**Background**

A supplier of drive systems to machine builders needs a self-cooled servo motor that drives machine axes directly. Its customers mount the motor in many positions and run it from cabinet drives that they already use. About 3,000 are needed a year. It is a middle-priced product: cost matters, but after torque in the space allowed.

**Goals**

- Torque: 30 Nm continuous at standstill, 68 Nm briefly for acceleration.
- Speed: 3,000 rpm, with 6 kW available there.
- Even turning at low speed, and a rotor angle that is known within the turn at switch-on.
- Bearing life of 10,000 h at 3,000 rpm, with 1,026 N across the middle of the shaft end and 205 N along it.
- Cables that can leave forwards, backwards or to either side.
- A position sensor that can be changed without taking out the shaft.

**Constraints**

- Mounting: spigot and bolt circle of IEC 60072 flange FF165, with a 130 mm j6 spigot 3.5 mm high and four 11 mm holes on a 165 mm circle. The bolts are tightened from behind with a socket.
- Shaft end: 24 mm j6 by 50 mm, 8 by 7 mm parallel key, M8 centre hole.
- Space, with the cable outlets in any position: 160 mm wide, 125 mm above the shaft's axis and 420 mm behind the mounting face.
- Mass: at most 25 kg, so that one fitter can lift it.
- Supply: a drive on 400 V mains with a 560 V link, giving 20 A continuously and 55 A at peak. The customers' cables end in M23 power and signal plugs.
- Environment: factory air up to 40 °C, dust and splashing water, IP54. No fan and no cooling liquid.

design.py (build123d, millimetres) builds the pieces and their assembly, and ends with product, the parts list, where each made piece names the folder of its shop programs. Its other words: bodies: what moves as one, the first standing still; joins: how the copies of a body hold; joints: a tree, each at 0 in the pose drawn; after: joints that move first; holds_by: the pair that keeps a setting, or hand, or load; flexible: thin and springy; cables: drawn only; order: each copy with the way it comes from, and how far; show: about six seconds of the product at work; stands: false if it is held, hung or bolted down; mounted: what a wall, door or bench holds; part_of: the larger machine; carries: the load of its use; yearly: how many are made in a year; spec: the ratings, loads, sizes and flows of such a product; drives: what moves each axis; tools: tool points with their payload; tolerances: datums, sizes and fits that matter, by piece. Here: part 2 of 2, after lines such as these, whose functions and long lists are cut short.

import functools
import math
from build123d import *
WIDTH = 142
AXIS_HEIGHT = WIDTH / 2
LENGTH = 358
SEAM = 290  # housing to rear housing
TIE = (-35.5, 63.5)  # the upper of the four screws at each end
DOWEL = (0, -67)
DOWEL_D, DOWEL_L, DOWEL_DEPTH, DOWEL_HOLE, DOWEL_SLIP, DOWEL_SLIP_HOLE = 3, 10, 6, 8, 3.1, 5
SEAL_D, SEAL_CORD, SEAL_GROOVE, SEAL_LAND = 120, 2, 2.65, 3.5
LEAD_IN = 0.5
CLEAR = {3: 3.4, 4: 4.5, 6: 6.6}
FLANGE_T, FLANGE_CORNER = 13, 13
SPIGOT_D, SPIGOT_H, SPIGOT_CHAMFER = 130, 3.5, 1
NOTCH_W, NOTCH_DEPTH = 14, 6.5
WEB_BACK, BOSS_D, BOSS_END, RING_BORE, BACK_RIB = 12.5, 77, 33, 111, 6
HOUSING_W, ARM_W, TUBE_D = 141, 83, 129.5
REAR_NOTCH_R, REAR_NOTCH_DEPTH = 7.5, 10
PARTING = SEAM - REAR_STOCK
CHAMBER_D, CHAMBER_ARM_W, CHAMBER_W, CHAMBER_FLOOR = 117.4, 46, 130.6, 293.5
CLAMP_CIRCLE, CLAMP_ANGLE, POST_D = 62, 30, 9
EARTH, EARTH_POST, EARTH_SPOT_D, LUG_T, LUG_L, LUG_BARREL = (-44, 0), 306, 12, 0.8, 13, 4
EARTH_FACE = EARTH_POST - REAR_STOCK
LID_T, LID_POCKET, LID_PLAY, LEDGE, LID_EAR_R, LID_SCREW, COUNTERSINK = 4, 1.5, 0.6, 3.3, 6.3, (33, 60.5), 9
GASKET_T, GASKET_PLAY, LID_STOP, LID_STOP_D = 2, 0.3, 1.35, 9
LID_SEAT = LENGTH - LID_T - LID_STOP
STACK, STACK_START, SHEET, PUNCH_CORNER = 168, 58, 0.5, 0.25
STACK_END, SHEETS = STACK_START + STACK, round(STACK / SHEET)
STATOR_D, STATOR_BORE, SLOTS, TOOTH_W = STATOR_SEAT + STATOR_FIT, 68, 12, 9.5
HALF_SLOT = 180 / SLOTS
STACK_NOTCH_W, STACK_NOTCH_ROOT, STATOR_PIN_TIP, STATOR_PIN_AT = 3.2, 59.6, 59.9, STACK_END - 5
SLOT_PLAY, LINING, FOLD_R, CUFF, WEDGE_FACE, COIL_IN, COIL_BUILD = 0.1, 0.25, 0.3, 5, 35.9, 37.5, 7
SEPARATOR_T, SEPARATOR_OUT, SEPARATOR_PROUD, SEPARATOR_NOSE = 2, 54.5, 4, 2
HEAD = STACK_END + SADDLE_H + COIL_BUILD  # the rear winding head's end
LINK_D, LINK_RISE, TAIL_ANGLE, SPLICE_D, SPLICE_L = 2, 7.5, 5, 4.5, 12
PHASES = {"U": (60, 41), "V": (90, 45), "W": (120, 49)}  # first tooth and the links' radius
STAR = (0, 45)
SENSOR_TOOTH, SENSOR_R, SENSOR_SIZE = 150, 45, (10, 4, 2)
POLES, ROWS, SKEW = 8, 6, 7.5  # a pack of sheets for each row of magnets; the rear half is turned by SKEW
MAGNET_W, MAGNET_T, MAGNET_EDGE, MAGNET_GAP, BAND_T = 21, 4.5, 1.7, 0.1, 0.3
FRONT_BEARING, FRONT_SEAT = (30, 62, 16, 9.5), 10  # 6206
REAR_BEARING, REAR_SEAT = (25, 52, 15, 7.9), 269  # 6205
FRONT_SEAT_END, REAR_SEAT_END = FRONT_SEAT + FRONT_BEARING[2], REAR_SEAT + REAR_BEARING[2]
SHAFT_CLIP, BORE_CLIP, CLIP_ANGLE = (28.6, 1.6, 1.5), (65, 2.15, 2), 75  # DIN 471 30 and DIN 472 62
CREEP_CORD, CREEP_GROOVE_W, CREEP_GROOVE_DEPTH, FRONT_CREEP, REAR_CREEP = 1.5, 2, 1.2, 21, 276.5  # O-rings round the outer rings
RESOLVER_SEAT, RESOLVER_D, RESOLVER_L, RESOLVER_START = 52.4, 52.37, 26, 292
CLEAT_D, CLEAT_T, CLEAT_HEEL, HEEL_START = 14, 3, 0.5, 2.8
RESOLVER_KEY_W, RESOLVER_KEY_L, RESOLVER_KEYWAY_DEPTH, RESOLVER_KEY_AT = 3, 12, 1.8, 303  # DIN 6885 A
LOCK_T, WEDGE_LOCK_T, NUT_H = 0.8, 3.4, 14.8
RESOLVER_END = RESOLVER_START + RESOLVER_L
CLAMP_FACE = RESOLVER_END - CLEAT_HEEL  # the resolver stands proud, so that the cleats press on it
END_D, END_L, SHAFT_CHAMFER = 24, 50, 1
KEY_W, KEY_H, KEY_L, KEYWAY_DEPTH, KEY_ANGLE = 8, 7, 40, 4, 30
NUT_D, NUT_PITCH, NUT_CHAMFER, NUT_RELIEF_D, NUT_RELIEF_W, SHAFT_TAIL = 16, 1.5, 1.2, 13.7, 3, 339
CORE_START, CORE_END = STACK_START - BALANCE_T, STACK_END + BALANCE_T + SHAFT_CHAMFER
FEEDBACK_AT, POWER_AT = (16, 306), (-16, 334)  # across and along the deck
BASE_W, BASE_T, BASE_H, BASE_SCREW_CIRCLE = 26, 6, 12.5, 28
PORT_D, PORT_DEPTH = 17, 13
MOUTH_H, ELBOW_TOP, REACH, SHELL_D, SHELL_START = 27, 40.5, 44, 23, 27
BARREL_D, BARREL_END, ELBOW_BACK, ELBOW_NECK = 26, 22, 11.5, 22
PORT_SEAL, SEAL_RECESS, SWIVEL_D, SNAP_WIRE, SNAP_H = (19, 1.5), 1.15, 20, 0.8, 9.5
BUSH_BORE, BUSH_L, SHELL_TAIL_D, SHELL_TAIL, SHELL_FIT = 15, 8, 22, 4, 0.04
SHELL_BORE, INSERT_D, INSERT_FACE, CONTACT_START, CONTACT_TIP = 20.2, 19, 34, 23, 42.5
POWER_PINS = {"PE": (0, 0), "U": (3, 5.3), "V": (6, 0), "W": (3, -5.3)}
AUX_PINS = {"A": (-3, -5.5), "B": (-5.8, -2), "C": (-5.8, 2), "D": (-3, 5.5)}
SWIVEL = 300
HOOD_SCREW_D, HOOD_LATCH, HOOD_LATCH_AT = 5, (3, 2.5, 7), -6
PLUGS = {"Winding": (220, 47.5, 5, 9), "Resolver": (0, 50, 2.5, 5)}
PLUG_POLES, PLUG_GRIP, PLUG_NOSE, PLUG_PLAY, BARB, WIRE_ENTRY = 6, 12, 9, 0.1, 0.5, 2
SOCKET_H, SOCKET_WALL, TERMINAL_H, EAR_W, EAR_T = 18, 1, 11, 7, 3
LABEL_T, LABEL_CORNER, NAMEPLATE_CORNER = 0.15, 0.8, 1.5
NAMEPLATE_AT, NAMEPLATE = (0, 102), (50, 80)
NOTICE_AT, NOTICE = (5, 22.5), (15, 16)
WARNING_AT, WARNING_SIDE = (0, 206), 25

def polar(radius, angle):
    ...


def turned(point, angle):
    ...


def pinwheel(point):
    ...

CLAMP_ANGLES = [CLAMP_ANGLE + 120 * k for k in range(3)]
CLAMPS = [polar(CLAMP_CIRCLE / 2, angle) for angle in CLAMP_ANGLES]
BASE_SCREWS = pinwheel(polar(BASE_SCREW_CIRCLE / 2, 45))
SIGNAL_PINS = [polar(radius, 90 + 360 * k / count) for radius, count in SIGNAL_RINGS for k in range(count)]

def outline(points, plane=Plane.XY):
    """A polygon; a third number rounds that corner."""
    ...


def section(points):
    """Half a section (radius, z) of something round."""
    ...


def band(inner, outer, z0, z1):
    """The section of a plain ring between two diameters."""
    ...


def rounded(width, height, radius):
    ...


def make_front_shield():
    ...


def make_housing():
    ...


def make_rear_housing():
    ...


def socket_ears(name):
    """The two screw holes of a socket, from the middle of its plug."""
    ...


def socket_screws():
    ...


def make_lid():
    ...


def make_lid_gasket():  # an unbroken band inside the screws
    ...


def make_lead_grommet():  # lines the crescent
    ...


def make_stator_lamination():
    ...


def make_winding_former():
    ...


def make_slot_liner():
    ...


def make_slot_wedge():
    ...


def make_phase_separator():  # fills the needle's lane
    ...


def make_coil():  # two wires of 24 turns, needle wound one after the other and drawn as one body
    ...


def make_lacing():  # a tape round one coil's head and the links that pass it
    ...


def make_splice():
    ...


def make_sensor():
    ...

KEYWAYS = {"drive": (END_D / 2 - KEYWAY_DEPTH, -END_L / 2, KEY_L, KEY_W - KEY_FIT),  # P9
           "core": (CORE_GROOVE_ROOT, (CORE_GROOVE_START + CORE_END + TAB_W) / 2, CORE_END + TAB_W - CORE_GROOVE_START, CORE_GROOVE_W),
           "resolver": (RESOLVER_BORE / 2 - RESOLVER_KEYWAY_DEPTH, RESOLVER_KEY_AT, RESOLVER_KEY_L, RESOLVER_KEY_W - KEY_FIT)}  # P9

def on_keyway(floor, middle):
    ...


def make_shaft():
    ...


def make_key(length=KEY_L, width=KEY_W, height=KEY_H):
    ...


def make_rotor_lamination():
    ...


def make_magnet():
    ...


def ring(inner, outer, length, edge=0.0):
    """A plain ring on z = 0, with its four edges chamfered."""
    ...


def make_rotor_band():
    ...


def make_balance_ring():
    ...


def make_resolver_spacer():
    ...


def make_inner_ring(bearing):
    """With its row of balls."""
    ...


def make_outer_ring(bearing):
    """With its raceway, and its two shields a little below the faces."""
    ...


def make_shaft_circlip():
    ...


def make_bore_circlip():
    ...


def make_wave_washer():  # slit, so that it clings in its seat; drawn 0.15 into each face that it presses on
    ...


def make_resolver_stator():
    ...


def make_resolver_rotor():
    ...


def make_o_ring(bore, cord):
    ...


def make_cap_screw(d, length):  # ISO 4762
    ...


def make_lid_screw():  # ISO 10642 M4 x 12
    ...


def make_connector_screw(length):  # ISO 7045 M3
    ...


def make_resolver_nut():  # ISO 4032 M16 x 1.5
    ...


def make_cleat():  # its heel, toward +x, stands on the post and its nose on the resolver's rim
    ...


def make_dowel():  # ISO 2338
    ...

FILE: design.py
def make_earth_lug():  # DIN 46234 4-2.5, its barrel along +y
    with BuildPart() as lug:
        with BuildSketch():
            Circle(4)
            Rectangle(3, 8, align=(Align.CENTER, Align.MIN))
            Circle(2.15, mode=Mode.SUBTRACT)
        extrude(amount=LUG_T)
        with Locations((0, LUG_L - 3, LUG_BARREL / 2)):
            Cylinder(LUG_BARREL / 2 + 0.1, 6, rotation=(90, 0, 0))
    return lug.part


def poles(name):
    """Where the poles of a plug and its socket lie along them."""
    return [PLUGS[name][2] * (k - (PLUG_POLES - 1) / 2) for k in range(PLUG_POLES)]


def plug_nose(name, grow=0.0):
    """The nose's outline; one corner is cut off as its key."""
    pitch, thickness = PLUGS[name][2:]
    x, y = (size / 2 - SOCKET_WALL - PLUG_PLAY + grow for size in (thickness, PLUG_POLES * pitch))
    return outline([(x, y), (x, -y), (-x, -y), (-x, y - x), (0, y)])


def make_socket(name):  # a shroud for the plug, and toward -x a row of push-in terminals for the receptacle's leads
    pitch, thickness = PLUGS[name][2:]
    width, upright = PLUG_POLES * pitch, (Align.CENTER, Align.CENTER, Align.MIN)
    with BuildPart() as socket:
        Box(thickness, width, SOCKET_H, align=upright)
        with Locations((-thickness, 0)):
            Box(thickness, width, TERMINAL_H, align=upright)
        with Locations(*socket_ears(name)):
            Box(EAR_W, EAR_W, EAR_T, align=upright)
            Hole(CLEAR[3] / 2)
        extrude(Pos(0, 0, SOCKET_H) * plug_nose(name, PLUG_PLAY), -PLUG_NOSE - LEAD_IN, mode=Mode.SUBTRACT)
        with Locations((thickness / 2, 0, SOCKET_H - PLUG_NOSE / 2)):  # the window for the plug's barb
            Box(thickness, pitch + 1, PLUG_NOSE / 2, align=(Align.CENTER, Align.CENTER, Align.MAX), mode=Mode.SUBTRACT)
        with Locations(*[(-thickness, y, TERMINAL_H) for y in poles(name)]):
            Hole(0.35 * pitch, WIRE_ENTRY)
    return socket.part


def make_plug(name):  # z = 0 is its shoulder
    pitch, thickness = PLUGS[name][2:]
    side, catch = thickness / 2 - SOCKET_WALL - PLUG_PLAY, -PLUG_NOSE / 2 - PLUG_PLAY
    with BuildPart() as plug:
        Box(thickness, PLUG_POLES * pitch, PLUG_GRIP, align=(Align.CENTER, Align.CENTER, Align.MIN))
        extrude(plug_nose(name), -PLUG_NOSE)
        chamfer(plug.faces().sort_by(Axis.Z)[0].edges(), LEAD_IN)
        extrude(section([(side, catch), (side + PLUG_PLAY + BARB, catch), (side, catch - 3)]), pitch / 2, both=True)
        with Locations(*[(0, y, PLUG_GRIP) for y in poles(name)]):
            Hole(0.35 * pitch, WIRE_ENTRY)
    return plug.part


# ---------------------------------------------------------------- connectors: z up from the deck, the mouth toward -y

def along_mouth(distance):
    """The plane across the mouth, that far from the swivel's axis."""
    return Plane((0, -distance, MOUTH_H), x_dir=(1, 0, 0), z_dir=(0, -1, 0))


def snap_groove():
    """Half in the base and half in the elbow's spigot, for the wire ring that keeps them together."""
    return band(SWIVEL_D - SNAP_WIRE, SWIVEL_D + SNAP_WIRE + 0.1, SNAP_H - SNAP_WIRE / 2, SNAP_H + SNAP_WIRE / 2)


def make_swivel_ring():
    with BuildPart() as wire:
        Torus(SWIVEL_D / 2, SNAP_WIRE / 2, major_angle=345)
    return wire.part


def make_connector_base():
    bore, cord = PORT_SEAL
    with BuildPart() as base:
        extrude(rounded(BASE_W, BASE_W, 3), BASE_T)
        extrude(Pos(0, 0, BASE_T) * rounded(BASE_W, BASE_W, 3), BASE_H - BASE_T, taper=16)
        with Locations(*[(x, y, BASE_T) for x, y in BASE_SCREWS]):
            Cylinder(3.1, BASE_H, align=(Align.CENTER, Align.CENTER, Align.MIN), mode=Mode.SUBTRACT)
            Hole(1.6)
        with PolarLocations(BASE_SCREW_CIRCLE / 2, 4, 45):
            with Locations((0, 0, BASE_T)):
                Box(6.2, 6.2, BASE_H, align=(Align.MIN, Align.CENTER, Align.MIN), mode=Mode.SUBTRACT)
        Hole(PORT_D / 2)
        revolve(band(0, SWIVEL_D + 0.06, BASE_T + 1, BASE_H), mode=Mode.SUBTRACT)
        revolve(band(0, bore + 2.8 * cord, 0, SEAL_RECESS), mode=Mode.SUBTRACT)
        revolve(snap_groove(), mode=Mode.SUBTRACT)
    return base.part


def make_port_bush():  # keeps the leads off the port's edge; its collar lies inside the O-ring
    bore, body, collar, top = BUSH_BORE / 2, PORT_D / 2 - 0.1, PORT_SEAL[0] / 2, SEAL_RECESS - 0.05
    with BuildPart() as bush:
        revolve(section([(bore, -BUSH_L, 0.5), (body, -BUSH_L), (body, 0), (collar, 0), (collar, top), (bore, top, 0.5)]))
    return bush.part


def make_connector_elbow():
    r, spine, skirt = BARREL_D / 2, 5.5, BASE_H + 3.5
    with BuildPart() as elbow:
        # the hood: a barrel with a flat spine and a skirt, round at the back
        with BuildSketch(along_mouth(-ELBOW_BACK)):
            Circle(r)
            with Locations((0, (ELBOW_TOP - MOUTH_H) / 2)):
                RectangleRounded(2 * spine, ELBOW_TOP - MOUTH_H, 1.5)
            Rectangle(2 * ELBOW_BACK, MOUTH_H - skirt, align=(Align.CENTER, Align.MAX))
            with Locations((0, -1.5)):
                RectangleRounded(BARREL_D + 0.2, 4, 0.8)
        extrude(amount=ELBOW_BACK + BARREL_END)
        plan = [(r + 0.5, -BARREL_END), (r + 0.5, -10, 20), (ELBOW_BACK - 0.8, ELBOW_BACK, 11)]
        extrude(outline(plan + [(-p[0], *p[1:]) for p in reversed(plan)]), ELBOW_TOP, mode=Mode.INTERSECT)
        extrude(outline([(ELBOW_BACK + 1, ELBOW_TOP - 4), (ELBOW_BACK + 1, ELBOW_TOP + 1), (ELBOW_BACK - 11, ELBOW_TOP + 1)], Plane.YZ), r, both=True, mode=Mode.SUBTRACT)
        extrude(outline([(4, skirt), (-BARREL_END, MOUTH_H - 4), (-BARREL_END, skirt)], Plane.YZ), r + 1, both=True, mode=Mode.SUBTRACT)
        with Locations((0, -1, ELBOW_TOP), (0, -BARREL_END + 5, ELBOW_TOP)):
            Cylinder(3.5, 0.6, mode=Mode.SUBTRACT)
        # the hood's screw, sunk in its sloping back, and a latch window on each side
        with BuildSketch(Plane((0, ELBOW_BACK - 5, ELBOW_TOP - 1.5), x_dir=(1, 0, 0), z_dir=(0, 5, 12))):
            Circle(HOOD_SCREW_D / 2 + 0.4)
            Circle(HOOD_SCREW_D / 2, mode=Mode.SUBTRACT)
            RegularPolygon(HOOD_SCREW_D / 4, 6)
        extrude(amount=-1.2, mode=Mode.SUBTRACT)
        with Locations(*[(side * r, HOOD_LATCH_AT, MOUTH_H - 2) for side in (-1, 1)]):
            Box(*HOOD_LATCH, mode=Mode.SUBTRACT)
        # the cast body under it: neck, swivel spigot, barrel and collar
        revolve(section([(0, BASE_T + 1.2), (SWIVEL_D / 2, BASE_T + 1.2), (SWIVEL_D / 2, BASE_H + 0.05), (ELBOW_NECK / 2, BASE_H + 0.05), (ELBOW_NECK / 2, MOUTH_H), (0, MOUTH_H)]))
        for diameter, end in ((BARREL_D - 0.2, BARREL_END), (SHELL_D + 2, SHELL_START)):
            with BuildSketch(along_mouth(4)):
                Circle(diameter / 2)
            extrude(amount=end - 4)
        revolve(snap_groove(), mode=Mode.SUBTRACT)
        # the way for the leads
        revolve(band(0, PORT_D + 0.6, 0, MOUTH_H), mode=Mode.SUBTRACT)
        with Locations((0, 0, MOUTH_H)):
            Sphere(INSERT_D / 2 + 0.2, mode=Mode.SUBTRACT)
        with BuildSketch(along_mouth(0)):
            Circle(INSERT_D / 2)
        extrude(amount=SHELL_START, mode=Mode.SUBTRACT)
        with BuildSketch(along_mouth(SHELL_START)):
            Circle((SHELL_TAIL_D - SHELL_FIT) / 2)
        extrude(amount=-SHELL_TAIL, mode=Mode.SUBTRACT)
    return elbow.part


def make_connector_shell(nose):
    """The bright M23 x 1 mouth with its three quick-lock flats, along z; the power one has a stepped nose."""
    r, length, bore = SHELL_D / 2, REACH - SHELL_START, SHELL_BORE / 2
    step = [(r, length - nose - 0.5), (r - 0.7, length - nose), (r - 0.7, length)] if nose else [(r, length - 0.4), (r - 0.4, length)]
    with BuildPart() as shell:
        revolve(section([(bore, 0), (INSERT_D / 2, 0), (INSERT_D / 2, -SHELL_TAIL), (SHELL_TAIL_D / 2, -SHELL_TAIL), (SHELL_TAIL_D / 2, 0), (r, 0), *step, (bore, length)]))
        with PolarLocations(r - 0.7, 3, 90):
            with Locations((0, 0, 3)):
                Box(2, SHELL_D, length, align=(Align.MIN, Align.CENTER, Align.MIN), mode=Mode.SUBTRACT)
    return shell.part


def make_insert(pins):
    """The insulator with its skirt, along z from the shell's root; pins: (x, y, diameter)."""
    face, r = INSERT_FACE - SHELL_START, (SHELL_BORE + SHELL_FIT) / 2
    with BuildPart() as insert:
        revolve(section([(0, 0), (r, 0), (r, REACH - SHELL_START - 0.5), (r - 0.8, REACH - SHELL_START - 0.5), (r - 0.8, face), (0, face)]))
        for x, y, diameter in pins:
            with Locations((x, y)):
                Hole((diameter - SHELL_FIT / 2) / 2)
    return insert.part


def make_contact(diameter):
    """A round-nosed pin with its crimp barrel, along z from the shell's root."""
    r, start, tip = diameter / 2, CONTACT_START - SHELL_START, CONTACT_TIP - SHELL_START
    with BuildPart() as contact:
        revolve(section([(0, start), (1.6 * r, start), (1.6 * r, 0), (r, 0), (r, tip, 0.8 * r), (0, tip)]))
    return contact.part


# ---------------------------------------------------------------- labels, left unprinted

def label(face):
    with BuildPart() as film:
        extrude(face, LABEL_T)
    return film.part


def make_nameplate():
    return label(rounded(*NAMEPLATE, NAMEPLATE_CORNER))


def make_notice_label():
    return label(rounded(*NOTICE, LABEL_CORNER))


def warning_outline():
    return [(*polar(WARNING_SIDE / math.sqrt(3), 90 + 120 * k), LABEL_CORNER) for k in range(3)]


def make_warning_label():
    return label(outline(warning_outline()))


# ---------------------------------------------------------------- assembly

MOTOR = Location(Plane((0, 0, AXIS_HEIGHT), x_dir=(-1, 0, 0), z_dir=(0, 1, 0)))


def at(z=0.0, x=0.0, y=0.0, turn=0.0, flip=False):
    """A place in the motor: turned about the shaft's axis, then shifted; flip points the piece's z forward."""
    return MOTOR * Rot(0, 0, turn) * Location((x, y, z), (180 * flip, 0, 0))


def world(x, y, z):
    return [-x, z, AXIS_HEIGHT + y]


def on_top(place, height):
    return Pos(*world(place[0], height, place[1]))


def deck(place):
    return on_top(place, WIDTH / 2)


def on_socket(name, height=0.0):
    return at(CHAMBER_FLOOR + height, PLUGS[name][1], turn=PLUGS[name][0])


def mouth(place):
    return deck(place) * along_mouth(SHELL_START).location


TOOTH_ANGLES = [2 * HALF_SLOT * k for k in range(SLOTS)]
SLOT_ANGLES = [angle + HALF_SLOT for angle in TOOTH_ANGLES]
STACK_MIDDLE, PACK_SHEETS = STACK_START + STACK / 2, SHEETS // ROWS
SPLICES = [polar(radius, first - TAIL_ANGLE) for first, radius in PHASES.values()] + [polar(STAR[1], STAR[0] + TAIL_ANGLE)]
LACED = [angle for angle in TOOTH_ANGLES if angle > 120]
TAB_ANGLE, TURNED_OVER = KEY_ANGLE + 90, [row >= ROWS / 2 for row in range(ROWS)]
MAGNET_ANGLES = [TAB_ANGLE + (-SKEW if over else SKEW) / 2 + 360 / POLES * k for over in TURNED_OVER for k in range(POLES)]
CONNECTORS = {"Feedback": FEEDBACK_AT, "Power": POWER_AT}

if __name__ == "__main__":
    stator_sheet, rotor_sheet, magnet, coil = make_stator_lamination(), make_rotor_lamination(), make_magnet(), make_coil()
    former, liner, wedge, separator = make_winding_former(), make_slot_liner(), make_slot_wedge(), make_phase_separator()
    lacing, splice, balance_ring, dowel = make_lacing(), make_splice(), make_balance_ring(), make_dowel()
    body_seal, port_seal = make_o_ring(SEAL_D, SEAL_CORD), make_o_ring(*PORT_SEAL)
    front_screw, rear_screw, clamp_screw, lid_screw = make_cap_screw(6, 20), make_cap_screw(6, 75), make_cap_screw(4, 10), make_lid_screw()
    rear_washer, lock_washer, connector_screw = ring(6.4, 12, 1.6), ring(4.3, 8, LOCK_T), make_connector_screw(10)
    cleat, socket_screw = make_cleat(), make_connector_screw(8)
    base, elbow, bush, swivel_ring = make_connector_base(), make_connector_elbow(), make_port_bush(), make_swivel_ring()
    thick_pin, thin_pin = make_contact(2), make_contact(1)
    power_insert = make_insert([(*p, 2) for p in POWER_PINS.values()] + [(*p, 1) for p in AUX_PINS.values()])
    seal_z, notch_floor = SEAL_LAND + SEAL_GROOVE / 2, LENGTH - REAR_NOTCH_DEPTH
    separator_place = Location(((COIL_IN + SEPARATOR_OUT) / 2, SEPARATOR_T / 2, 0), (90, 0, 0))
    assembly = Compound(children=[
        at() * make_housing(),  # Housing-1
        at() * make_front_shield(),  # Front shield-1
        at() * make_rear_housing(),  # Rear housing-1
        at(LENGTH - LID_T) * make_lid(),  # Lid-1
        at(LID_SEAT + (LID_STOP - GASKET_T) / 2) * make_lid_gasket(),  # Lid gasket-1
        at() * make_lead_grommet(),  # Lead grommet-1
        *[at(z) * body_seal for z in (FLANGE_T + seal_z, SEAM - seal_z)],  # Body O-ring
        *[at(z, *DOWEL) * dowel for z in (FLANGE_T + DOWEL_DEPTH - DOWEL_L, SEAM - DOWEL_DEPTH)],  # Dowel
        *[at(NOTCH_DEPTH, *p, flip=True) * front_screw for p in pinwheel(TIE)],  # Front screw
        *[at(notch_floor, *p) * rear_washer for p in pinwheel(TIE)],  # Rear washer
        *[at(notch_floor + 1.6, *p) * rear_screw for p in pinwheel(TIE)],  # Rear screw
        *[at(LENGTH, *p) * lid_screw for p in pinwheel(LID_SCREW)],  # Lid screw
        *[at(STACK_START + k * SHEET) * stator_sheet for k in range(SHEETS)],  # Stator lamination
        at(STATOR_PIN_AT, 0, -STATOR_PIN_TIP) * Rot(90, 0, 0) * dowel,  # Stator pin-1
        *[place * former for place in (at(STACK_START, flip=True), at(STACK_END))],  # Winding former
        *[at(STACK_START - CUFF, turn=angle) * liner for angle in SLOT_ANGLES],  # Slot liner
        *[at(STACK_MIDDLE, turn=angle) * coil for angle in TOOTH_ANGLES],  # Coil
        *[at(STACK_MIDDLE, turn=angle) * separator_place * separator for angle in SLOT_ANGLES],  # Phase separator
        *[at(STACK_START - CUFF, turn=angle) * wedge for angle in SLOT_ANGLES],  # Slot wedge
        *[at(HEAD, *p) * splice for p in SPLICES],  # Splice
        *[at(HEAD, turn=angle) * lacing for angle in LACED],  # Lacing
        at(HEAD, SENSOR_R, turn=SENSOR_TOOTH) * make_sensor(),  # Temperature sensor-1
        at(turn=KEY_ANGLE) * make_shaft(),  # Shaft-1
        at(turn=KEY_ANGLE) * on_keyway(*KEYWAYS["drive"][:2]).location * make_key(),  # Key-1
        at(turn=KEY_ANGLE) * on_keyway(*KEYWAYS["resolver"][:2]).location * make_key(RESOLVER_KEY_L, RESOLVER_KEY_W, RESOLVER_KEY_W),  # Resolver key-1
        *[at(z) * balance_ring for z in (CORE_START, STACK_END)],  # Balance ring
        *[at(STACK_START + (row * PACK_SHEETS + k + over) * SHEET, turn=TAB_ANGLE, flip=over) * rotor_sheet
          for row, over in enumerate(TURNED_OVER) for k in range(PACK_SHEETS)],  # Rotor lamination
        *[at(STACK_START + k // POLES * STACK / ROWS + MAGNET_GAP / 2, turn=angle) * magnet for k, angle in enumerate(MAGNET_ANGLES)],  # Magnet
        at(STACK_START) * make_rotor_band(),  # Rotor band-1
        at(FRONT_SEAT) * make_inner_ring(FRONT_BEARING),  # Front bearing inner-1
        at(FRONT_SEAT) * make_outer_ring(FRONT_BEARING),  # Front bearing outer-1
        at(FRONT_SEAT - SHAFT_CLIP[2], turn=CLIP_ANGLE) * make_shaft_circlip(),  # Shaft circlip-1
        at(FRONT_SEAT_END, turn=90) * make_bore_circlip(),  # Bore circlip-1
        at(FRONT_CREEP) * make_o_ring(FRONT_BEARING[1], CREEP_CORD),  # Front seat O-ring-1
        at(REAR_CREEP) * make_o_ring(REAR_BEARING[1], CREEP_CORD),  # Rear seat O-ring-1
        at(REAR_SEAT) * make_inner_ring(REAR_BEARING),  # Rear bearing inner-1
        at(REAR_SEAT) * make_outer_ring(REAR_BEARING),  # Rear bearing outer-1
        at(REAR_SEAT_END) * make_wave_washer(),  # Wave washer-1
        at(REAR_SEAT_END) * make_resolver_spacer(),  # Resolver spacer-1
        at(RESOLVER_START, turn=KEY_ANGLE) * make_resolver_rotor(),  # Resolver rotor-1
        at(RESOLVER_START) * make_resolver_stator(),  # Resolver stator-1
        at(RESOLVER_END) * ring(17, 25.4, WEDGE_LOCK_T),  # Resolver washer-1
        at(RESOLVER_END + WEDGE_LOCK_T) * make_resolver_nut(),  # Resolver nut-1
        *[at(CLAMP_FACE, CLAMP_CIRCLE / 2, turn=angle) * cleat for angle in CLAMP_ANGLES],  # Resolver cleat
        *[at(RESOLVER_END + CLEAT_T, *p) * lock_washer for p in CLAMPS],  # Clamp washer
        *[at(RESOLVER_END + CLEAT_T + LOCK_T, *p) * clamp_screw for p in CLAMPS],  # Clamp screw
        at(EARTH_FACE + LOCK_T, *EARTH) * make_earth_lug(),  # Earth lug-1
        *[at(z, *EARTH) * lock_washer for z in (EARTH_FACE, EARTH_FACE + LOCK_T + LUG_T)],  # Earth washer
        at(EARTH_FACE + LUG_T + 2 * LOCK_T, *EARTH) * clamp_screw,  # Earth screw-1
        on_socket("Winding") * make_socket("Winding"),  # Winding socket-1
        on_socket("Winding", SOCKET_H) * make_plug("Winding"),  # Winding plug-1
        on_socket("Resolver") * make_socket("Resolver"),  # Resolver socket-1
        on_socket("Resolver", SOCKET_H) * make_plug("Resolver"),  # Resolver plug-1
        *[at(CHAMBER_FLOOR + EAR_T, *p) * socket_screw for p in socket_screws()],  # Socket screw
        *[deck(place) * Pos(0, 0, SEAL_RECESS / 2) * port_seal for place in CONNECTORS.values()],  # Connector O-ring
        *[deck(place) * bush for place in CONNECTORS.values()],  # Port bush
        *[deck(place) * Pos(0, 0, SNAP_H) * swivel_ring for place in CONNECTORS.values()],  # Swivel ring
        *[deck(place) * Pos(x, y, BASE_T) * connector_screw for place in CONNECTORS.values() for x, y in BASE_SCREWS],  # Connector screw
        deck(FEEDBACK_AT) * base,  # Feedback base-1
        deck(FEEDBACK_AT) * elbow,  # Feedback elbow-1
        mouth(FEEDBACK_AT) * make_connector_shell(0),  # Feedback shell-1
        mouth(FEEDBACK_AT) * make_insert([(*p, 1) for p in SIGNAL_PINS]),  # Feedback insert-1
        *[mouth(FEEDBACK_AT) * Pos(*p) * thin_pin for p in SIGNAL_PINS],  # Signal contact
        deck(POWER_AT) * base,  # Power base-1
        deck(POWER_AT) * elbow,  # Power elbow-1
        mouth(POWER_AT) * make_connector_shell(4),  # Power shell-1
        mouth(POWER_AT) * power_insert,  # Power insert-1
        *[mouth(POWER_AT) * Pos(*p) * thick_pin for p in POWER_PINS.values()],  # Power contact
        *[mouth(POWER_AT) * Pos(*p) * thin_pin for p in AUX_PINS.values()],  # Auxiliary contact
        on_top(NAMEPLATE_AT, HOUSING_W / 2) * make_nameplate(),  # Nameplate-1
        on_top(NOTICE_AT, HOUSING_W / 2) * make_notice_label(),  # Notice label-1
        on_top(WARNING_AT, HOUSING_W / 2) * make_warning_label(),  # Warning label-1
    ])


# ---------------------------------------------------------------- wiring

LEAD_D, SIGNAL_D, LEAD_BEND = 2.8, 1, 10
TAIL_TURN, LOOP_Z = 5, 346
BACK, FORWARD, UP, DOWN = (0, 0, 1), (0, 0, -1), (0, 1, 0), (0, -1, 0)
# The winding plug's poles; the fourth is empty and parts the sensor from the phases. For each: where its lead passes the crescent, and turns under the lid.
WINDING_POLES = {"W": 0, "V": 1, "U": 2, "C": 4, "D": 5}
WINDING_WAYS = {0: ((-26, 37.5), 27), 1: ((-23.5, 41), 31), 2: ((-20, 43.5), 35), 4: ((-24.5, 44.5), 41), 5: ((-22.5, 45.5), 43)}
RESOLVER_PINS = {1: "blue", 2: "black", 10: "yellow", 11: "red", 7: "orange", 5: "white"}
PHASE_COLOURS = {"U": "black", "V": "blue", "W": "red"}


def via(x, y, z, way):
    """A cable's point and direction in the fixed body."""
    return ["stator", world(x, y, z), [-way[0], way[2], way[1]]]


def link(radius, first):
    """From one coil's end, round behind the winding head, to the start of the third coil on."""
    start, end, rise = first + TAIL_ANGLE, first + 90 - TAIL_ANGLE, math.degrees(LINK_RISE / radius)
    arc = [start + rise + (end - start - 2 * rise) * k / 3 for k in range(4)]
    return [via(*polar(radius, start), HEAD, BACK), *[via(*polar(radius, a), HEAD + LINK_RISE, (*polar(1, a + 90), 0)) for a in arc],
            via(*polar(radius, end), HEAD, FORWARD)]


def star_tail(first, radius):
    """From a phase's last coil into the star point's splice."""
    start, top = Vector(*polar(radius, first + 270 + TAIL_ANGLE)), HEAD + SPLICE_L
    way = (Vector(*SPLICES[-1]) - start).normalized()
    end = Vector(*SPLICES[-1]) - way * (LINK_D / 2)
    middle = (start + end) / 2
    return [via(start.X, start.Y, HEAD, BACK), via(start.X, start.Y, top, BACK),
            via(middle.X, middle.Y, top + (end - start).length / 2, tuple(way)), via(end.X, end.Y, top, FORWARD)]


def in_port(name, pin):
    """Where the lead of that contact rises through the deck: across and along."""
    return CONNECTORS[name][0] - 0.7 * pin[0], CONNECTORS[name][1] + 0.75 * pin[1]


def to_contact(name, pin):
    """Up through the port, round the elbow and into the contact's crimp barrel."""
    (x, z), body = in_port(name, pin), f"{name.lower()} elbow"
    across, height = CONNECTORS[name][0] - pin[0], WIDTH / 2 + MOUTH_H + pin[1]
    return [via(x, WIDTH / 2 - 8, z, UP), [body, world(x, height - LEAD_BEND, z), [0, 0, 1]],
            [body, world(across, height, z - LEAD_BEND), [0, -1, 0]], [body, world(across, height, CONNECTORS[name][1] - CONTACT_START), [0, -1, 0]]]


def in_plug(name, pole):
    angle, radius = PLUGS[name][:2]
    return (*turned((radius, poles(name)[pole]), angle), CHAMBER_FLOOR + SOCKET_H + PLUG_GRIP - WIRE_ENTRY)


def in_terminal(name, pole):
    angle, radius, _, thickness = PLUGS[name]
    return (*turned((radius - thickness, poles(name)[pole]), angle), CHAMBER_FLOOR + TERMINAL_H - WIRE_ENTRY)


def winding_lead(start, pole):
    """From the winding head through the crescent, and in a loop under the lid to the winding plug."""
    (x, y, z), (passage, dive) = in_plug("Winding", pole), WINDING_WAYS[pole]
    return [*start, via(*passage, PARTING - 3, BACK), via(*passage, CHAMBER_FLOOR + 3, BACK), via(x, dive, LOOP_Z - LEAD_BEND, BACK), via(x, dive - LEAD_BEND, LOOP_Z, DOWN),
            via(x, y + LEAD_BEND, LOOP_Z, DOWN), via(x, y, LOOP_Z - LEAD_BEND, FORWARD), via(x, y, z, FORWARD)]

def sensor_start(side):
    end = SENSOR_R + SENSOR_SIZE[0] / 2
    return [via(*turned((end, side), SENSOR_TOOTH), HEAD + SENSOR_SIZE[2], BACK), via(*turned((end + 2, side), SENSOR_TOOTH), HEAD + SPLICE_L, BACK)]


def power_tail(pole, pin):
    """From the winding socket's terminal across the chamber to the power connector; its length takes the swivel's twist."""
    x, y, z = in_terminal("Winding", pole)
    height = in_port("Power", pin)[1]
    return [via(x, y, z, BACK), via(x, y, height - LEAD_BEND, BACK), via(x, y + LEAD_BEND, height, UP), via(x, TAIL_TURN, height, UP), *to_contact("Power", pin)]


def earth_lead():
    """In a loop that leaves it longer than the phases' straight way, from the lug to the power connector."""
    return [via(EARTH[0], EARTH[1] + LUG_L, EARTH_FACE + LOCK_T + LUG_BARREL / 2, UP), via(-34, 25, 313, (1, 0.3, 0.6)), via(-22, 33, 323, (0.5, 0.7, 0.5)),
            *to_contact("Power", POWER_PINS["PE"])]


def resolver_lead(pole):
    """From the resolver's rear face, in a loop that lets it be turned to zero, to its plug."""
    (x0, y0), (x, y, z) = polar(20, -35 + 7 * pole), in_plug("Resolver", pole)
    return [via(x0, y0, RESOLVER_END - 2, BACK), via(x0, y0, z, BACK), via((x0 + x) / 2, (y0 + y) / 2, z + (x - x0) / 2, (x - x0, y - y0, 0)), via(x, y, z, FORWARD)]


def signal_tail(pole, pin):
    """From the resolver socket's terminal round the chamber's wall to the feedback connector."""
    (x, y, z), height = in_terminal("Resolver", pole), RESOLVER_END + 2 - 1.5 * pole
    return [via(x, y, z, BACK), via(x, y, height - 5, BACK), via(x, y + 5, height, UP), via(x, 18, height, UP),
            via(31, 39, (height + in_port("Feedback", pin)[1]) / 2, (-1, 1, -0.2)), *to_contact("Feedback", pin)]


# ---------------------------------------------------------------- product

def copies(name, count, first=1):
    return [f"{name}-{k}" for k in range(first, first + count)]


def put(names, way=None, travel=None, **more):
    return {"put": names if isinstance(names, list) else [names], **({"from": way, "travel": travel} if way else {}), **more}


def made(name, material, finish):
    return {name: {"folder": name.lower().replace(" ", "_"), "material": material, "finish": finish}}


FRONT, REAR, TOP = [0, -1, 0], [0, 1, 0], [0, 0, 1]
PAINT = "#35353d paint"
CORE_STEEL = "electrical steel M400-50A"  # EN 10106, insulated on both faces
STATOR_SHEETS, ROTOR_SHEETS = copies("Stator lamination", SHEETS), copies("Rotor lamination", SHEETS)
MAGNETS = copies("Magnet", ROWS * POLES)
FEEDBACK_ELBOW = ["Feedback elbow-1", "Feedback shell-1", "Feedback insert-1", *copies("Signal contact", len(SIGNAL_PINS))]
POWER_ELBOW = ["Power elbow-1", "Power shell-1", "Power insert-1", *copies("Power contact", 4), *copies("Auxiliary contact", 4)]
FEEDBACK_UNIT = "M23 angled signal receptacle, rotatable with four detents, 12 pins, 160 V 7 A"
POWER_UNIT = "M23 angled power receptacle, rotatable with four detents, 3 + PE + 4 pins, 630 V 30 A"
RESOLVER_UNIT = "hollow-shaft resolver size 21 with keyway, two-pole, 7 V 10 kHz"
FRONT_BEARING_UNIT = "deep groove ball bearing 6206-2Z/C3, 30 x 62 x 16, high-temperature polyurea grease"
REAR_BEARING_UNIT = "deep groove ball bearing 6205-2Z/C3, 25 x 52 x 15, high-temperature polyurea grease"
LOCK_WASHER = {"bought": "serrated lock washer DIN 6798 A 4.3", "material": "spring steel", "finish": "zinc steel", "grams": 0.2}
PLUG_STUFF = {"material": "PA6-GF30 V0", "finish": "#e8e2d0 plastic"}
STALL_TORQUE, PEAK_TORQUE, RATED_RPM, RADIAL_LOAD = 30.2, 68, 3000, 1026
END_BAND, SPIGOT_BAND = [-0.004, 0.009], [-0.011, 0.014]  # j6
STATOR_BAND = [-0.05, 0.06]  # the smallest stack stays tight in the hot housing
SHAFT_MIDDLE = world(0, 0, -END_L / 2)
NEIGHBOUR = round(math.degrees(math.atan2(FEEDBACK_AT[0] - POWER_AT[0], POWER_AT[1] - FEEDBACK_AT[1])))  # each swivel's dead sector faces the other


def outward(angle):
    x, y = polar(1, angle)
    return [-x, 0, y]


def stacked(sheets):
    return [put(sheets[0]), *[put(sheet, REAR, 2 * SHEET) for sheet in sheets[1:]]]


ROTOR_PACKS = [ROTOR_SHEETS[k * PACK_SHEETS:(k + 1) * PACK_SHEETS] for k in range(ROWS)]
STATOR_STEPS = [
    *stacked(STATOR_SHEETS),  # each gets dots of adhesive in the die, and the pack cures under load on a mandrel and three pins
    put("Winding former-1", FRONT, 10), put("Winding former-2", REAR, 10),
    put(copies("Slot liner", SLOTS), REAR, STACK + 30),
    *[put(name, in_place="wound") for name in copies("Coil", SLOTS)],
    put(copies("Slot wedge", SLOTS), FRONT, STACK + 30),
    put(copies("Phase separator", SLOTS), REAR, STACK + 45),
    put(copies("Splice", len(SPLICES)), REAR, 15), put("Temperature sensor-1", REAR, 25),
    put(copies("Lacing", len(LACED)), in_place="tied"),
]
PACK_STEPS = [{"group": f"pack {k + 1}", "steps": stacked(pack)} for k, pack in enumerate(ROTOR_PACKS)]  # bonded like the stator's
ROTOR_STEPS = [
    put("Shaft-1"), put("Balance ring-1", REAR, SHAFT_TAIL - CORE_START + 5),
    *[put(f"@pack {k + 1}", REAR, SHAFT_TAIL - STACK_START - k * STACK / ROWS + 5) for k in range(ROWS)],
    put("Balance ring-2", REAR, SHAFT_TAIL - STACK_END + 5),
    *[put(name, outward(angle), MAGNET_T) for name, angle in zip(MAGNETS, MAGNET_ANGLES)],
    put("Rotor band-1", in_place="wound"),
    put("@front end", FRONT, END_L + BOSS_END + 5), put("Shaft circlip-1", FRONT, END_L + 15),
    put(["Rear bearing inner-1", "Rear bearing outer-1"], REAR, SHAFT_TAIL - REAR_SEAT + 5),
    put("Resolver spacer-1", REAR, SHAFT_TAIL - REAR_SEAT_END + 5), put("Resolver key-1", outward(TAB_ANGLE), 10),
]
# The rear end is wired on the bench: each receptacle comes with its leads crimped on, and these drop through the port to the socket and the earth post.
REAR_STEPS = [
    put("Rear housing-1"), put("Lead grommet-1", FRONT, 30), put("Body O-ring-2", FRONT, 25), put("Wave washer-1", FRONT, 25), put("Rear seat O-ring-1", FRONT, 15),
    put(["Winding socket-1", "Resolver socket-1"], REAR, 70), put(copies("Socket screw", 4), REAR, 70),
    put(copies("Port bush", 2), TOP, 15), put(copies("Connector O-ring", 2), TOP, 10),
    put("Feedback base-1", TOP, 15), put("Power base-1", TOP, 15), put(copies("Connector screw", 8), TOP, 25),
    put(copies("Swivel ring", 2), TOP, 10), put(FEEDBACK_ELBOW, TOP, 15), put(POWER_ELBOW, TOP, 45),
    put("Earth washer-1", REAR, 55), put("Earth lug-1", REAR, 55), put("Earth washer-2", REAR, 55), put("Earth screw-1", REAR, 65),
]

product = {
    "name": "Servo motor, 142 flange, 30 Nm",
    "yearly": 3000,
    "pieces": {
        **made("Housing", "aluminium 6063-T6", PAINT),
        **made("Front shield", "aluminium A356", "#707079 paint"),  # black with a bare flange face
        **made("Rear housing", "aluminium A380", PAINT),
        **made("Lid", "aluminium A380", PAINT),
        **made("Lid gasket", "foam", "black rubber"),  # closed-cell silicone sponge
        **made("Stator lamination", CORE_STEEL, "steel"),
        **made("Rotor lamination", CORE_STEEL, "steel"),
        **made("Winding former", "PPS-GF40", "#d9d2bd plastic"),
        **made("Slot liner", "PPSU", "#efe6cf plastic"),
        **made("Phase separator", "PPSU", "#efe6cf plastic"),
        **made("Slot wedge", "PPSU", "#8a5a2b plastic"),
        **made("Shaft", "steel C45", "steel"),
        **made("Balance ring", "brass C360", "brass"),
        **made("Resolver spacer", "brass C360", "brass"),
        **made("Nameplate", "PET", "#dfe1ee plastic"),
        **made("Notice label", "PET", "white plastic"),
        **made("Warning label", "PET", "#ecd75a plastic"),
        "Coil": {"bought": "enamelled copper wire 1.12 mm grade 2 class H, two wires of 24 turns in parallel", "material": "copper", "finish": "copper", "grams": 178},
        "Stator pin": {"bought": "ISO2338 3x10"},
        "Lead grommet": {"bought": "silicone edge trim for a 4 wall, 150 long", "material": "silicone", "finish": "black rubber"},
        "Splice": {"bought": "sleeved crimp splice 2.5 to 6 mm2", "material": "copper", "finish": "black rubber", "grams": 1},
        "Lacing": {"bought": "polyester lacing tape 2 mm", "material": "fabric", "finish": "#d8b98c plastic", "grams": 0.1, "flexible": True},
        "Temperature sensor": {"bought": "Pt1000 class B winding sensor in a sleeve", "finish": "white plastic", "grams": 0.3},
        "Magnet": {"bought": "NdFeB N38UH loaf magnet 21 x 27.9 x 4.5, nickel plated", "finish": "nickel", "grams": 15.8},  # north and south alternate round each row
        "Rotor band": {"bought": "resin-impregnated glass banding tape 0.3 mm", "finish": "#c9b765 plastic", "grams": 19},
        "Key": {"bought": "parallel key DIN 6885 A 8 x 7 x 40", "material": "steel C45", "finish": "steel", "grams": 17},
        "Resolver key": {"bought": "parallel key DIN 6885 A 3 x 3 x 12", "material": "steel C45", "finish": "steel", "grams": 0.8},
        "Front bearing inner": {"bought": FRONT_BEARING_UNIT, "material": "bearing steel 100Cr6", "finish": "steel", "grams": 92},
        "Front bearing outer": {"bought": FRONT_BEARING_UNIT, "material": "bearing steel 100Cr6", "finish": "steel", "grams": 108},
        "Rear bearing inner": {"bought": REAR_BEARING_UNIT, "material": "bearing steel 100Cr6", "finish": "steel", "grams": 58},
        "Rear bearing outer": {"bought": REAR_BEARING_UNIT, "material": "bearing steel 100Cr6", "finish": "steel", "grams": 72},
        "Shaft circlip": {"bought": "circlip DIN 471 30 x 1.5", "material": "spring steel", "finish": "blackened steel", "grams": 3.3, "flexible": True},
        "Bore circlip": {"bought": "circlip DIN 472 62 x 2", "material": "spring steel", "finish": "blackened steel", "grams": 11, "flexible": True},
        "Wave washer": {"bought": "slit wave spring washer 52 x 44 x 0.7, four waves, free height 3.5, 300 N at 2", "material": "spring steel", "finish": "blackened steel", "grams": 1.5, "flexible": True},
        "Front seat O-ring": {"bought": "ORING 62x1.5", "material": "rubber FKM"},
        "Rear seat O-ring": {"bought": "ORING 52x1.5", "material": "rubber FKM"},
        "Resolver stator": {"bought": RESOLVER_UNIT, "finish": "steel", "grams": 190},
        "Resolver rotor": {"bought": RESOLVER_UNIT, "finish": "steel", "grams": 75},
        "Resolver washer": {"bought": "wedge-locking washer pair for M16, 17 x 25.4 x 3.4", "material": "steel C45", "finish": "zinc steel", "grams": 7},
        "Resolver nut": {"bought": "ISO4032 M16x1.5"},
        "Resolver cleat": {"bought": "synchro clamp for M4, 14 x 3 with a heel of 0.5", "material": "steel C45", "finish": "zinc steel", "grams": 3.5},
        "Clamp washer": LOCK_WASHER,
        "Clamp screw": {"bought": "ISO4762 M4x10"},
        "Earth washer": LOCK_WASHER,
        "Earth screw": {"bought": "ISO4762 M4x10"},
        "Earth lug": {"bought": "ring terminal DIN 46234 4-2.5", "material": "copper", "finish": "tin", "grams": 1},
        "Winding socket": {"bought": "keyed socket with push-in terminals and screw flanges, 6 poles at 5, 630 V 32 A", **PLUG_STUFF, "grams": 14},
        "Winding plug": {"bought": "keyed latching crimp plug, 6 poles at 5, 630 V 32 A", **PLUG_STUFF, "grams": 8},
        "Resolver socket": {"bought": "keyed socket with push-in terminals and screw flanges, 6 poles at 2.5, 160 V 4 A", **PLUG_STUFF, "grams": 4},
        "Resolver plug": {"bought": "keyed latching crimp plug, 6 poles at 2.5, 160 V 4 A", **PLUG_STUFF, "grams": 2},
        "Socket screw": {"bought": "ISO7045 M3x8", "finish": "zinc steel"},
        "Body O-ring": {"bought": "O-ring 118 x 2, stretched onto its 120 groove", "material": "rubber FKM", "finish": "black rubber"},
        "Connector O-ring": {"bought": "ORING 19x1.5", "material": "rubber FKM"},
        "Port bush": {"bought": "flanged insulating bush for a 17 hole, 8 long", "material": "PA6-GF30 V0", "finish": "black plastic", "grams": 0.6},
        "Swivel ring": {"bought": "round wire snap ring 20 x 0.8", "material": "spring steel", "finish": "steel", "grams": 0.2, "flexible": True},
        "Dowel": {"bought": "ISO2338 3x10"},
        "Front screw": {"bought": "ISO4762 M6x20", "finish": "zinc steel"},  # 8 Nm; these and the other outer screws go in with thread locker
        "Rear screw": {"bought": "ISO4762 M6x75", "finish": "zinc steel"},
        "Rear washer": {"bought": "ISO7089 M6"},
        "Lid screw": {"bought": "ISO10642 M4x12"},
        "Connector screw": {"bought": "ISO7045 M3x10", "finish": "zinc steel"},
        "Feedback base": {"bought": FEEDBACK_UNIT, "material": "zinc", "finish": PAINT, "grams": 20},
        "Feedback elbow": {"bought": FEEDBACK_UNIT, "material": "zinc", "finish": PAINT, "grams": 60},
        "Feedback shell": {"bought": FEEDBACK_UNIT, "material": "zinc", "finish": "nickel", "grams": 10},
        "Feedback insert": {"bought": FEEDBACK_UNIT, "material": "PBT-GF30 V0", "finish": "#5f7f62 plastic", "grams": 4},
        "Signal contact": {"bought": FEEDBACK_UNIT, "material": "brass C360", "finish": "gold", "grams": 0.2},
        "Power base": {"bought": POWER_UNIT, "material": "zinc", "finish": PAINT, "grams": 20},
        "Power elbow": {"bought": POWER_UNIT, "material": "zinc", "finish": PAINT, "grams": 60},
        "Power shell": {"bought": POWER_UNIT, "material": "zinc", "finish": "nickel", "grams": 9},
        "Power insert": {"bought": POWER_UNIT, "material": "PBT-GF30 V0", "finish": "#b5301f plastic", "grams": 4},
        "Power contact": {"bought": POWER_UNIT, "material": "brass C360", "finish": "gold", "grams": 0.7},
        "Auxiliary contact": {"bought": POWER_UNIT, "material": "brass C360", "finish": "gold", "grams": 0.2},
    },
    "bodies": {
        "stator": ["Housing-1"],
        "rotor": ["Shaft-1", "Key-1", "Resolver key-1", *copies("Balance ring", 2), *ROTOR_SHEETS, *MAGNETS, "Rotor band-1", "Front bearing inner-1", "Rear bearing inner-1",
                  "Shaft circlip-1", "Resolver spacer-1", "Resolver rotor-1", "Resolver washer-1", "Resolver nut-1"],
        "feedback elbow": FEEDBACK_ELBOW,
        "power elbow": POWER_ELBOW,
    },
    "joins": [
        *[[sheet, after, "glue"] for pack in (STATOR_SHEETS, *ROTOR_PACKS) for sheet, after in zip(pack, pack[1:])],  # by the die's adhesive dots
        *[[sheet, "Housing-1", "press"] for sheet in STATOR_SHEETS],  # the housing is shrunk on at 170 C
        *[[sheet, "Shaft-1", "press"] for sheet in ROTOR_SHEETS],
        *[[name, "Shaft-1", "press"] for name in ("Balance ring-1", "Balance ring-2", "Front bearing inner-1", "Rear bearing inner-1", "Key-1", "Resolver key-1")],
        # magnets, band and liners are bonded over their whole length; one neighbour is named for each
        *[[name, ROTOR_SHEETS[round((k // POLES + 0.5) * SHEETS / ROWS)], "glue"] for k, name in enumerate(MAGNETS)],
        *[["Rotor band-1", name, "glue"] for name in MAGNETS[::POLES + 1]],  # its resin cures on the magnets
        # the impregnating resin sets the winding and its insulation in the stack
        ["Winding former-1", STATOR_SHEETS[0], "glue"], ["Winding former-2", STATOR_SHEETS[-1], "glue"],
        *[[f"Slot liner-{k}", STATOR_SHEETS[SHEETS // 2], "glue"] for k in range(1, SLOTS + 1)],
        *[[f"{name}-{k}", f"{other}-{k}", "glue"] for name, other in (("Slot liner", "Coil"), ("Slot wedge", "Coil"), ("Phase separator", "Slot wedge")) for k in range(1, SLOTS + 1)],
        # each splice is crimped on the coils' wire ends, which are drawn as cables, and is then set in the resin
        *[[f"Splice-{k + 1}", f"Coil-{TOOTH_ANGLES.index(angle) + 1}", "glue"] for k, (angle, _) in enumerate([*PHASES.values(), STAR])],
        *[[f"Lacing-{k + 1}", f"Coil-{TOOTH_ANGLES.index(angle) + 1}", "tie"] for k, angle in enumerate(LACED)],
        ["Temperature sensor-1", f"Coil-{TOOTH_ANGLES.index(SENSOR_TOOTH) + 1}", "glue"],
        *[[name, "Housing-1", "press"] for name in (*copies("Dowel", 2), "Stator pin-1")],  # m6; the dowels in H7, the stator's pin in its undersize hole
        *[[f"{name} plug-1", f"{name} socket-1", "snap"] for name in PLUGS],
        *[[inner, outer, "press"] for unit in (FEEDBACK_ELBOW, POWER_ELBOW) for outer, inner in (unit[:2], unit[1:3])],
        *[[contact, unit[2], "press"] for unit in (FEEDBACK_ELBOW, POWER_ELBOW) for contact in unit[3:]],
        *[[name, "Housing-1", "glue"] for name in ("Nameplate-1", "Notice label-1", "Warning label-1")],
    ],
    "joints": [
        {"name": "shaft", "type": "hinge", "on": "stator", "moves": "rotor", "at": world(0, 0, FRONT_SEAT), "axis": REAR},
        # each receptacle turns 300 degrees; side by side on the deck, they meet at both ends of it
        {"name": "feedback swivel", "type": "hinge", "on": "stator", "moves": "feedback elbow", "at": world(FEEDBACK_AT[0], WIDTH / 2, FEEDBACK_AT[1]), "axis": TOP,
         "range": [-NEIGHBOUR - SWIVEL / 2, SWIVEL / 2 - NEIGHBOUR], "after": {"power swivel": 180 - NEIGHBOUR}, "holds_by": ["Feedback base-1", "Feedback elbow-1"]},
        {"name": "power swivel", "type": "hinge", "on": "stator", "moves": "power elbow", "at": world(POWER_AT[0], WIDTH / 2, POWER_AT[1]), "axis": TOP,
         "range": [180 - NEIGHBOUR - SWIVEL / 2, 180 - NEIGHBOUR + SWIVEL / 2], "after": {"feedback swivel": -NEIGHBOUR}, "holds_by": ["Power base-1", "Power elbow-1"]},
    ],
    "drives": [{"joint": "shaft", "by": ["Coil-1", "Magnet-1"], "rated": STALL_TORQUE, "peak": PEAK_TORQUE, "speed": 6 * RATED_RPM, "brake": False}],
    "tools": [{"on": "Shaft-1", "at": SHAFT_MIDDLE, "payload_kg": round(RADIAL_LOAD / 9.81)}],
    "carries": [{"on": ["Shaft-1"], "newtons": RADIAL_LOAD}],
    # The servo drive stands in a cabinet and is left out; it also removes torque for a safe stop.
    # Motor: inverter on a 560 V link, 17 A stall and 46 A peak, through power contacts U, V, W, the winding plug and 2.5 mm2 leads to three phases of four coils, in star.
    # Earth: power contact PE, 2.5 mm2 lead, and a lug between two serrated washers on the rear housing's bare spot face; it passes no plug.
    # Pt1000: the drive's temperature input, 1 mA, through power contacts C and D and the winding plug. A and B are for the optional brake and stay free.
    # Resolver: the drive's feedback input, through the resolver plug, 7 V 10 kHz 50 mA on signal contacts 7 and 5; sine on 10 and 1, cosine on 11 and 2.
    "cables": [
        *[{"d": LINK_D, "finish": "#a8452a plastic", "through": link(radius, first + 90 * k)} for first, radius in PHASES.values() for k in range(3)],
        *[{"d": LINK_D, "finish": "#a8452a plastic", "through": star_tail(*PHASES[phase])} for phase in "UW"],
        *[{"d": LEAD_D, "finish": f"{PHASE_COLOURS[phase]} plastic", "through": way} for phase, splice in zip(PHASES, SPLICES)
          for way in (winding_lead([via(*splice, HEAD + SPLICE_L, BACK)], WINDING_POLES[phase]), power_tail(WINDING_POLES[phase], POWER_PINS[phase]))],
        {"d": LEAD_D, "finish": "#8fb52a plastic", "through": earth_lead()},
        *[{"d": SIGNAL_D, "finish": "white plastic", "through": way} for pin, side in (("C", 1.7), ("D", -1.7))
          for way in (winding_lead(sensor_start(side), WINDING_POLES[pin]), power_tail(WINDING_POLES[pin], AUX_PINS[pin]))],
        *[{"d": SIGNAL_D, "finish": f"{colour} plastic", "through": way} for pole, (pin, colour) in enumerate(RESOLVER_PINS.items())
          for way in (resolver_lead(pole), signal_tail(pole, SIGNAL_PINS[pin - 1]))],
    ],
    "order": [
        {"group": "stator", "steps": STATOR_STEPS},
        *PACK_STEPS,
        {"group": "front end", "steps": [put("Front shield-1"), put("Front seat O-ring-1", REAR, 15), put(["Front bearing inner-1", "Front bearing outer-1"], REAR, 30),
                                         put("Bore circlip-1", REAR, 15), put("Body O-ring-1", REAR, 20)]},
        {"group": "rotor", "steps": ROTOR_STEPS},
        {"group": "rear end", "steps": REAR_STEPS},
        put("Housing-1"), put("Stator pin-1", [0, 0, -1], 15), put("Dowel-1", FRONT, 10), put("Dowel-2", REAR, 10),
        put("@stator", REAR, SEAM - STACK_START + 25),
        # the winding plug is passed through the crescent as the rear end comes on
        put("@rear end", REAR, 30), put(copies("Rear washer", 4), REAR, 15), put(copies("Rear screw", 4), REAR, 90),
        # The magnets never run free in the bore: a mandrel, screwed into the shaft's tail, slides in a bush in the empty resolver seat, and a centre holds the drive end.
        put("@rotor", FRONT, SHAFT_TAIL), put(copies("Front screw", 4), FRONT, 30),
        put(["Resolver stator-1", "Resolver rotor-1"], REAR, 70), put("Resolver washer-1", REAR, 45), put("Resolver nut-1", REAR, 45),
        put(["Winding plug-1", "Resolver plug-1"], REAR, 60),
        # Phasing: direct current from U to V and W holds the rotor, the resolver's stator is turned until it reads zero, and the clamp screws are then tightened.
        put(copies("Resolver cleat", 3), REAR, 45), put(copies("Clamp washer", 3), REAR, 45), put(copies("Clamp screw", 3), REAR, 50),
        put("Lid gasket-1", REAR, 10), put("Lid-1", REAR, 10), put(copies("Lid screw", 4), REAR, 15),
        put("Key-1", outward(TAB_ANGLE), 10), put(["Nameplate-1", "Notice label-1", "Warning label-1"], TOP, 5),
    ],
    "show": [
        {"move": {"power swivel": 180, "feedback swivel": -180}, "seconds": 1.2},
        {"move": {"shaft": 1080}, "seconds": 2},
        {"move": {"shaft": 990}, "seconds": 0.5},
        {"move": {"shaft": 0}, "seconds": 1.5},
        {"move": {"power swivel": 0, "feedback swivel": 0}, "seconds": 1.2},
    ],
    "tolerances": {
        "Shaft": {"features": [{"at": [END_D / 2, 0, -END_L / 2], "size": END_BAND}]},
        "Front shield": {"features": [{"at": [SPIGOT_D / 2, 0, (SPIGOT_CHAMFER - SPIGOT_H) / 2], "size": SPIGOT_BAND}]},
        "Stator lamination": {"features": [{"at": [STATOR_D / 2, 0, SHEET / 2], "size": STATOR_BAND}]},
    },
    "stands": False,
    "mounted": ["Front shield-1"],
    "part_of": "machine axis",
    "spec": {
        "size": [WIDTH, END_L + LENGTH, WIDTH + ELBOW_TOP], "grams": 21600, "volts": 400, "watts": 6000, "ip": 54,
        "mates": [["Front shield-1", "PCD 165"], ["Shaft-1", "M8"]],
        "loads": [{"on": "Shaft-1", "newtons": RADIAL_LOAD, "way": [0, 0, -1], "at": SHAFT_MIDDLE}, {"joint": "shaft", "newton_metres": PEAK_TORQUE}],
    },
}
